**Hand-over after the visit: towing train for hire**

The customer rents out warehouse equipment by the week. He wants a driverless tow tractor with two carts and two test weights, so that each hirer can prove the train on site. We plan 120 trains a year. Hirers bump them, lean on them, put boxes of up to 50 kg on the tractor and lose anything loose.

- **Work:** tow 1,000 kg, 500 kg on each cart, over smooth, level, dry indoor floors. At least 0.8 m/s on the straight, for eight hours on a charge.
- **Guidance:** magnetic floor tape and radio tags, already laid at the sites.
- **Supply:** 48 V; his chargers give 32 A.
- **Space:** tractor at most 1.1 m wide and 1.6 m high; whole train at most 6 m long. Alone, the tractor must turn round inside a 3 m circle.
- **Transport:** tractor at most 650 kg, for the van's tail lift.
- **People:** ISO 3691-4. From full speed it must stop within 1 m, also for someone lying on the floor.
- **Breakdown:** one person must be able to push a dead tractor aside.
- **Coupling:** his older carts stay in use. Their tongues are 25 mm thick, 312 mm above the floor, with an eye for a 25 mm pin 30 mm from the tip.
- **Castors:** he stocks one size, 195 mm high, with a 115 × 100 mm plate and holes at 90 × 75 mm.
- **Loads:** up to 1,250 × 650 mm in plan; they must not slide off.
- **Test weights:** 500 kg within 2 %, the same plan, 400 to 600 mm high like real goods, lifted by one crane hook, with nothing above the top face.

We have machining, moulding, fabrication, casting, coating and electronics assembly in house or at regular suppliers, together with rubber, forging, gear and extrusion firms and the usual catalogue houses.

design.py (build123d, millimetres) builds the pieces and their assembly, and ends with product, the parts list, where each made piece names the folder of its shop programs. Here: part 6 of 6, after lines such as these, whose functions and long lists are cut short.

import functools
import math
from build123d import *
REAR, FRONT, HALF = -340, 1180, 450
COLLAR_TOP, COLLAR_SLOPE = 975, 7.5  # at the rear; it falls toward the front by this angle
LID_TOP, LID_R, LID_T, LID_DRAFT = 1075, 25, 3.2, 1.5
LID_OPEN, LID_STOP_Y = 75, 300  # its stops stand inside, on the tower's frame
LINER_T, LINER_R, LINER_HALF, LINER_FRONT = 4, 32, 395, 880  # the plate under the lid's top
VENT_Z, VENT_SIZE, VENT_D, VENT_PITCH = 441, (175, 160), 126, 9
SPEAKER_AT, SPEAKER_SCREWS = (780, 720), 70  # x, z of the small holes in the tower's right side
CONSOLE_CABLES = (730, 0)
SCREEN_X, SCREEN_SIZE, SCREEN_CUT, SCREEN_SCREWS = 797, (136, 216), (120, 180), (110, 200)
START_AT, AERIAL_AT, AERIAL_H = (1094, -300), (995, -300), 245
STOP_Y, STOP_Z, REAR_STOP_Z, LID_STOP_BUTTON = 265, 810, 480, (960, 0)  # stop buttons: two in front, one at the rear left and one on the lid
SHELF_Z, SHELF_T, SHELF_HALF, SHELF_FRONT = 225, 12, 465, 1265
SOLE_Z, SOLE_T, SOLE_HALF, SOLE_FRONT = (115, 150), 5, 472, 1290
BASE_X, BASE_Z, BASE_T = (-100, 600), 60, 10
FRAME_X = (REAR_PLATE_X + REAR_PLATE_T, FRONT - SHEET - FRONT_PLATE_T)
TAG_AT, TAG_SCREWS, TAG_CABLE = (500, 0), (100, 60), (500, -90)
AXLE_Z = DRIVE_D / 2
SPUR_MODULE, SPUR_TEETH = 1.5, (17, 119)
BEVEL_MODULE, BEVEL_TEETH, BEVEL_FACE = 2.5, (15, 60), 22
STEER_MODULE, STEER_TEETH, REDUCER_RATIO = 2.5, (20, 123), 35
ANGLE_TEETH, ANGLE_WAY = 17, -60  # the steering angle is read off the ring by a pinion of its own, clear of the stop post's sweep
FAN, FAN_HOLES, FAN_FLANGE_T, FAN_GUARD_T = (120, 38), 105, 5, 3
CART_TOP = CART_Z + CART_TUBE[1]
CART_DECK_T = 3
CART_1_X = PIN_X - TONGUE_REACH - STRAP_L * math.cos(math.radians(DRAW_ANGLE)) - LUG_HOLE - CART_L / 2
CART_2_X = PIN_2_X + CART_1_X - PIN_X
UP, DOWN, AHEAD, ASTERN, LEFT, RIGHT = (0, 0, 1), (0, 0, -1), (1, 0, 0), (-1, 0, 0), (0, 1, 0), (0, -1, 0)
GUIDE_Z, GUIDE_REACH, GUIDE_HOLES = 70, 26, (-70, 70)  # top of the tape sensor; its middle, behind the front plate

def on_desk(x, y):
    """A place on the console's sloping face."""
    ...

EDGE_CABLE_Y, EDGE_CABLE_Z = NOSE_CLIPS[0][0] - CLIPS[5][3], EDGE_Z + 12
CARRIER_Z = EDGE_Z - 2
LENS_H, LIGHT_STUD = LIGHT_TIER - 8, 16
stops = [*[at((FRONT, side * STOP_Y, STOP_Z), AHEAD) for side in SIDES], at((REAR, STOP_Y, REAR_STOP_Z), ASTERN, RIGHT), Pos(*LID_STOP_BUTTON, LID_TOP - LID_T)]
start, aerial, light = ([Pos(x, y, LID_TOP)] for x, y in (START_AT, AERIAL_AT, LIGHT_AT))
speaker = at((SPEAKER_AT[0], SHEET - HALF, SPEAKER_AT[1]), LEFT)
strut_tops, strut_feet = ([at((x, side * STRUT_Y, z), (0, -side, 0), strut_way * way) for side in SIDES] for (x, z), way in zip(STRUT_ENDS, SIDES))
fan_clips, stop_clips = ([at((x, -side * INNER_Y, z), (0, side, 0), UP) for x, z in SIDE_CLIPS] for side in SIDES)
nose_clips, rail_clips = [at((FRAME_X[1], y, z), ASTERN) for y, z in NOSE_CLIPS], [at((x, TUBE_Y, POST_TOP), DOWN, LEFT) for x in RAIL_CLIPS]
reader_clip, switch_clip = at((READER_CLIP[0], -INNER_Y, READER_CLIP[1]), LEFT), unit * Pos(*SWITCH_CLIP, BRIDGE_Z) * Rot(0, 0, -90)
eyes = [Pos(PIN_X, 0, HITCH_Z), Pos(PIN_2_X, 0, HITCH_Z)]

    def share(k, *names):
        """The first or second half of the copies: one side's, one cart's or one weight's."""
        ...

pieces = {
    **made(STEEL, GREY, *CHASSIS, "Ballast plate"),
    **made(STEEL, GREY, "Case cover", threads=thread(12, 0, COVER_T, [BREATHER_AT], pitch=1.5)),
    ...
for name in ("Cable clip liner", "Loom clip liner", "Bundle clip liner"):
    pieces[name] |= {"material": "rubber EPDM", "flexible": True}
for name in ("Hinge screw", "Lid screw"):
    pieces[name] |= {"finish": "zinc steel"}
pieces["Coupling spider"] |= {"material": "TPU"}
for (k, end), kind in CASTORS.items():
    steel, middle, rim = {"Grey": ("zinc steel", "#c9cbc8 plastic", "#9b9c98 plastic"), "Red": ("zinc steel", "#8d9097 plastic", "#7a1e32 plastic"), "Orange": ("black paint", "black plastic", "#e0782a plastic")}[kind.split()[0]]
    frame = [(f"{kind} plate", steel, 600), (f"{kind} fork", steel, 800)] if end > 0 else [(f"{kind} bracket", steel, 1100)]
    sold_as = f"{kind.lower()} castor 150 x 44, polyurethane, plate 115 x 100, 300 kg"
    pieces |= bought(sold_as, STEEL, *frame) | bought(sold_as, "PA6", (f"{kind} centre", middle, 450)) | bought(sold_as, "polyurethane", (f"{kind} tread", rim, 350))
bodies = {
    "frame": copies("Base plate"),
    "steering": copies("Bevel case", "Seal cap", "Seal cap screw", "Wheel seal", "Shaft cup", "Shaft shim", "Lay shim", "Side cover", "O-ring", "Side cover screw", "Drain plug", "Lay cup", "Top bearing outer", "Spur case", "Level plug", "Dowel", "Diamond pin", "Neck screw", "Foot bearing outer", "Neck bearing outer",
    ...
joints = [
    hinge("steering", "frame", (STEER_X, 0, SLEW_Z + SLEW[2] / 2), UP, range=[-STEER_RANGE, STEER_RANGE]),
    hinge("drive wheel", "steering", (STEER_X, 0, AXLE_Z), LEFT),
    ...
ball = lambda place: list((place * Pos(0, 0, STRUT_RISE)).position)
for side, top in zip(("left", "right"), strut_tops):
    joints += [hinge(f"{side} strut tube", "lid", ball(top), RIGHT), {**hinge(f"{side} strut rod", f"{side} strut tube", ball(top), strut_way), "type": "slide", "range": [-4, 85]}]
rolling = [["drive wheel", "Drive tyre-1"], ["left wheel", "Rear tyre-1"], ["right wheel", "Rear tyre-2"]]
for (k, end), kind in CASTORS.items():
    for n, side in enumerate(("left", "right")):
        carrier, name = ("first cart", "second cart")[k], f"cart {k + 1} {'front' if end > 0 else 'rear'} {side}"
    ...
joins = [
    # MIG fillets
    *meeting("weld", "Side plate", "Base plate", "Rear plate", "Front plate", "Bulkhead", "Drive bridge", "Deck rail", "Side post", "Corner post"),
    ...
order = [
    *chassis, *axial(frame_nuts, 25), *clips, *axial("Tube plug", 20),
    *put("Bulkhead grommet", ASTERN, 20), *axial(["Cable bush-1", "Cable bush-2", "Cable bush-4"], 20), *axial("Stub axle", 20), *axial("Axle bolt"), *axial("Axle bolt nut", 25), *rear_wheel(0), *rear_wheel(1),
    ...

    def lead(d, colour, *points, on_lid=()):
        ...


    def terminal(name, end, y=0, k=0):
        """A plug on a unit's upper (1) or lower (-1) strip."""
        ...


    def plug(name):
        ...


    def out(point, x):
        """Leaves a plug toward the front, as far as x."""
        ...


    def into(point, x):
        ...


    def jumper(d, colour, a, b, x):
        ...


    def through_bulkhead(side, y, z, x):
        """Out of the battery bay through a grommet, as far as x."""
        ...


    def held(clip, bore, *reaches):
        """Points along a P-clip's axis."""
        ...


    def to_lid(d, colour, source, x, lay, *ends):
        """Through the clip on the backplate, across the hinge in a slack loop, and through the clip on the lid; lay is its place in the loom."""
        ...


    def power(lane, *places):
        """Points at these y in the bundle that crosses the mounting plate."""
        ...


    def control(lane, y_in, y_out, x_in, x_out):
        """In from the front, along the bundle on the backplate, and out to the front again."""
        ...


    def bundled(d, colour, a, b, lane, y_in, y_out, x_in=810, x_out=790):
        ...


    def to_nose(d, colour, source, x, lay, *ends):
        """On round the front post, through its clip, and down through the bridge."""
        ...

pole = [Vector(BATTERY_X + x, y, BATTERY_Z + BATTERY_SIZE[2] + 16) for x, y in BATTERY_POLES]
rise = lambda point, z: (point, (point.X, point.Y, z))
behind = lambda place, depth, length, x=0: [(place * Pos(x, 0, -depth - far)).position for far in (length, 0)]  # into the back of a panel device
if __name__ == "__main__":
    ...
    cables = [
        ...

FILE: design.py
        to_nose(4, "yellow", terminal("Safety relay", 1, -2), 846, (-2, 2.6), *held(nose_clips[0], 5, -60, 125), (SHELF_FRONT - 50, EDGE_CABLE_Y, CARRIER_Z), (SHELF_FRONT - 20, EDGE_CABLE_Y, EDGE_CABLE_Z),
                (SOLE_FRONT - 13, EDGE_CABLE_Y, EDGE_CABLE_Z)),
        to_nose(5, "purple", terminal("Controller", 1, -60), 822, (-2.6, -2), *held(nose_clips[1], 5, -60, 70), *[(FRAME_X[1] - GUIDE_REACH, y, GUIDE_Z - 20) for y in (-150, -90)]),
        jumper(5, "purple", terminal("Controller", -1, -60), terminal("Traction drive", 1, -25), 775),
        jumper(5, "purple", terminal("Traction drive", 1, 10), terminal("Steering drive", 1, 5), 765),
        lead(5, "purple", *rise(pole[2], 418), *through_bulkhead(1, -5, -7, 700), *power(4, 172, -160), (828, -190, 470), *into(terminal("Controller", -1, -20), 828)),
        bundled(6, "grey", terminal("Controller", -1, 5), plug("inputs"), 5, -165, 112, 785, 750),
        jumper(5, "blue", terminal("Controller", -1, 60), terminal("Radio", -1), 838),
        lead(4, "black", *out(plug("sounder"), 745), *control(7, 125, -280, 745, SPEAKER_AT[0]), *behind(speaker * Rot(180, 0, 0), 42, 60)),
        lead(4, "black", (REAR + 20, 0.5 - FAN[0] / 2, VENT_Z), (REAR + 20, -150, VENT_Z), *held(fan_clips[0], 5, -50), *held(fan_clips[2], 5, 30), *through_bulkhead(-1, -5, 8, 700), *power(7, -205, 150), *into(plug("fan"), 775)),
        lead(5, "black", (TAG_AT[0], -38, BASE_Z - 18), (*TAG_CABLE, BASE_Z - 18), (*TAG_CABLE, 110), *held(reader_clip, 5, 50, -120), *through_bulkhead(-1, 5, -3, 755), (810, -260, 470), *into(terminal("Controller", -1, -40), 810)),
        # to the lid
        to_lid(6, "grey", terminal("Controller", 1, -40), 845, (0, 3.1), (760, -245, COLLAR_TOP + 30), (CONSOLE_CABLES[0], -3, COLLAR_TOP + 30), (CONSOLE_CABLES[0], -3, LID_TOP + 15), behind(on_desk(SCREEN_X, -3), 18, 0, -50)[0]),
        to_lid(4, "yellow", terminal("Safety relay", 1, -12), 825, (-5, -2), (START_AT[0] - 200, -235, LID_TOP - 25), (START_AT[0] - 40, START_AT[1] + 40, COLLAR_TOP + 15), *behind(start[0], LID_T + 45, 35)),
        to_lid(4, "yellow", terminal("Safety relay", 1, -7), 805, (4.9, -1.3), (830, -235, LID_TOP - 30), (LID_STOP_BUTTON[0] - 20, -50, COLLAR_TOP + 10), *behind(stops[3], LINER_T + 45, 35)),
        to_lid(3, "black", terminal("Radio", 1, -8), 815, (4.7, 2.4), (AERIAL_AT[0] - 100, -235, LID_TOP - 25), *behind(aerial[0], 12, 45)),
        to_lid(6, "black", plug("light"), 760, (0, -3.1), (790, -235, COLLAR_TOP + 50), (790, 250, COLLAR_TOP + 50), *behind(light[0], LIGHT_STUD, 40)),
    ]

    WHEEL_RATIO, STEER_RATIO = SPUR_TEETH[1] / SPUR_TEETH[0] * BEVEL_TEETH[1] / BEVEL_TEETH[0], REDUCER_RATIO * STEER_TEETH[1] / STEER_TEETH[0]
    EFFICIENCY = 0.89
    PEAK_PULL = round(15000 * WHEEL_RATIO * EFFICIENCY / AXLE_Z)  # three times the rated pull

    def cornering(way):
        swivels = {joint["name"]: 12 * way for joint in joints if joint["name"].endswith("swivel")}
        return {"steering": 50 * way, "first cart": -12 * way, "second cart": -12 * way, **swivels}

    product = {
        "name": "Tugger AGV with two carts",
        "yearly": 120,
        "pieces": pieces, "bodies": bodies, "joins": joins, "joints": joints, "order": order, "cables": cables,
        "loops": [{"between": [f"{side} strut rod", "frame"], "at": ball(foot), "axis": list(RIGHT)} for side, foot in zip(("left", "right"), strut_feet)],
        "stops": [{"joint": "lid", "at": LID_OPEN, "between": ["Stop peg-1", "Lid stop-1"]}],
        "couples": [
            {"follows": "lay shaft", "drive": "drive wheel", "ratio": BEVEL_TEETH[1] / BEVEL_TEETH[0], "between": ["Bevel pinion-1", "Crown gear-1"]},
            {"follows": "traction rotor", "drive": "lay shaft", "ratio": -SPUR_TEETH[1] / SPUR_TEETH[0], "between": ["Pinion shaft-1", "Spur gear-1"]},
            {"follows": "steering pinion", "drive": "steering", "ratio": -STEER_TEETH[1] / STEER_TEETH[0], "between": ["Steering pinion-1", "Ring gear-1"]},
            {"follows": "angle pinion", "drive": "steering", "ratio": -STEER_TEETH[1] / ANGLE_TEETH, "between": ["Angle pinion-1", "Ring gear-1"]},
            {"follows": "steering rotor", "drive": "steering pinion", "ratio": REDUCER_RATIO, "between": ["Reducer input-1", "Reducer output-1"], "unit": True},
        ],
        "drives": [
            {"joint": "drive wheel", "by": ["Traction motor-1", "Traction rotor-1"], "with": "steering", "brake": True,
             "rated": round(5 * WHEEL_RATIO * EFFICIENCY), "peak": round(15 * WHEEL_RATIO * EFFICIENCY), "speed": round(3000 * 6 / WHEEL_RATIO)},
            {"joint": "steering", "by": ["Steering motor-1", "Steering rotor-1"],
             "rated": round(1.27 * STEER_RATIO * EFFICIENCY), "peak": round(3.8 * STEER_RATIO * EFFICIENCY), "speed": round(3000 * 6 / STEER_RATIO)},
        ],
        "tools": [{"on": share(k, "Cart deck")[0], "at": [x, 0, CART_TOP + CART_DECK_T], "payload_kg": 500} for k, x in enumerate((CART_1_X, CART_2_X))],
        "rolls": {"along": [1, 0, 0], "wheels": rolling, "driven_by": "drive wheel"},
        "show": [
            {"move": {"drive wheel": 450}, "seconds": 1.5},
            {"move": {"drive wheel": 520, **cornering(1)}, "seconds": 1.2, "steady": True},
            {"move": {"drive wheel": 615, **cornering(-1)}, "seconds": 1.6, "steady": True},
            {"move": {"drive wheel": 670, **cornering(0)}, "seconds": 1, "steady": True},
            {"move": {"drive wheel": 1000}, "seconds": 1.2},
        ],
        "spec": {
            "grams": 1670000,  # an estimate: 500 kg for the tractor, 85 for each cart and 500 for each weight
            "volts": 48, "watts": 2100, "run_hours": 8,  # watts: all loads at their ratings; towing takes 540 W, or 4.3 kWh in a shift, of 5.8 that the battery gives
            "loads": [{"on": copy, "newtons": PEAK_PULL, "way": list(ASTERN), "at": list(eye.position)} for copy, eye in zip(("Hitch pin-1", "Hitch pin-2"), eyes)],
        },
    }
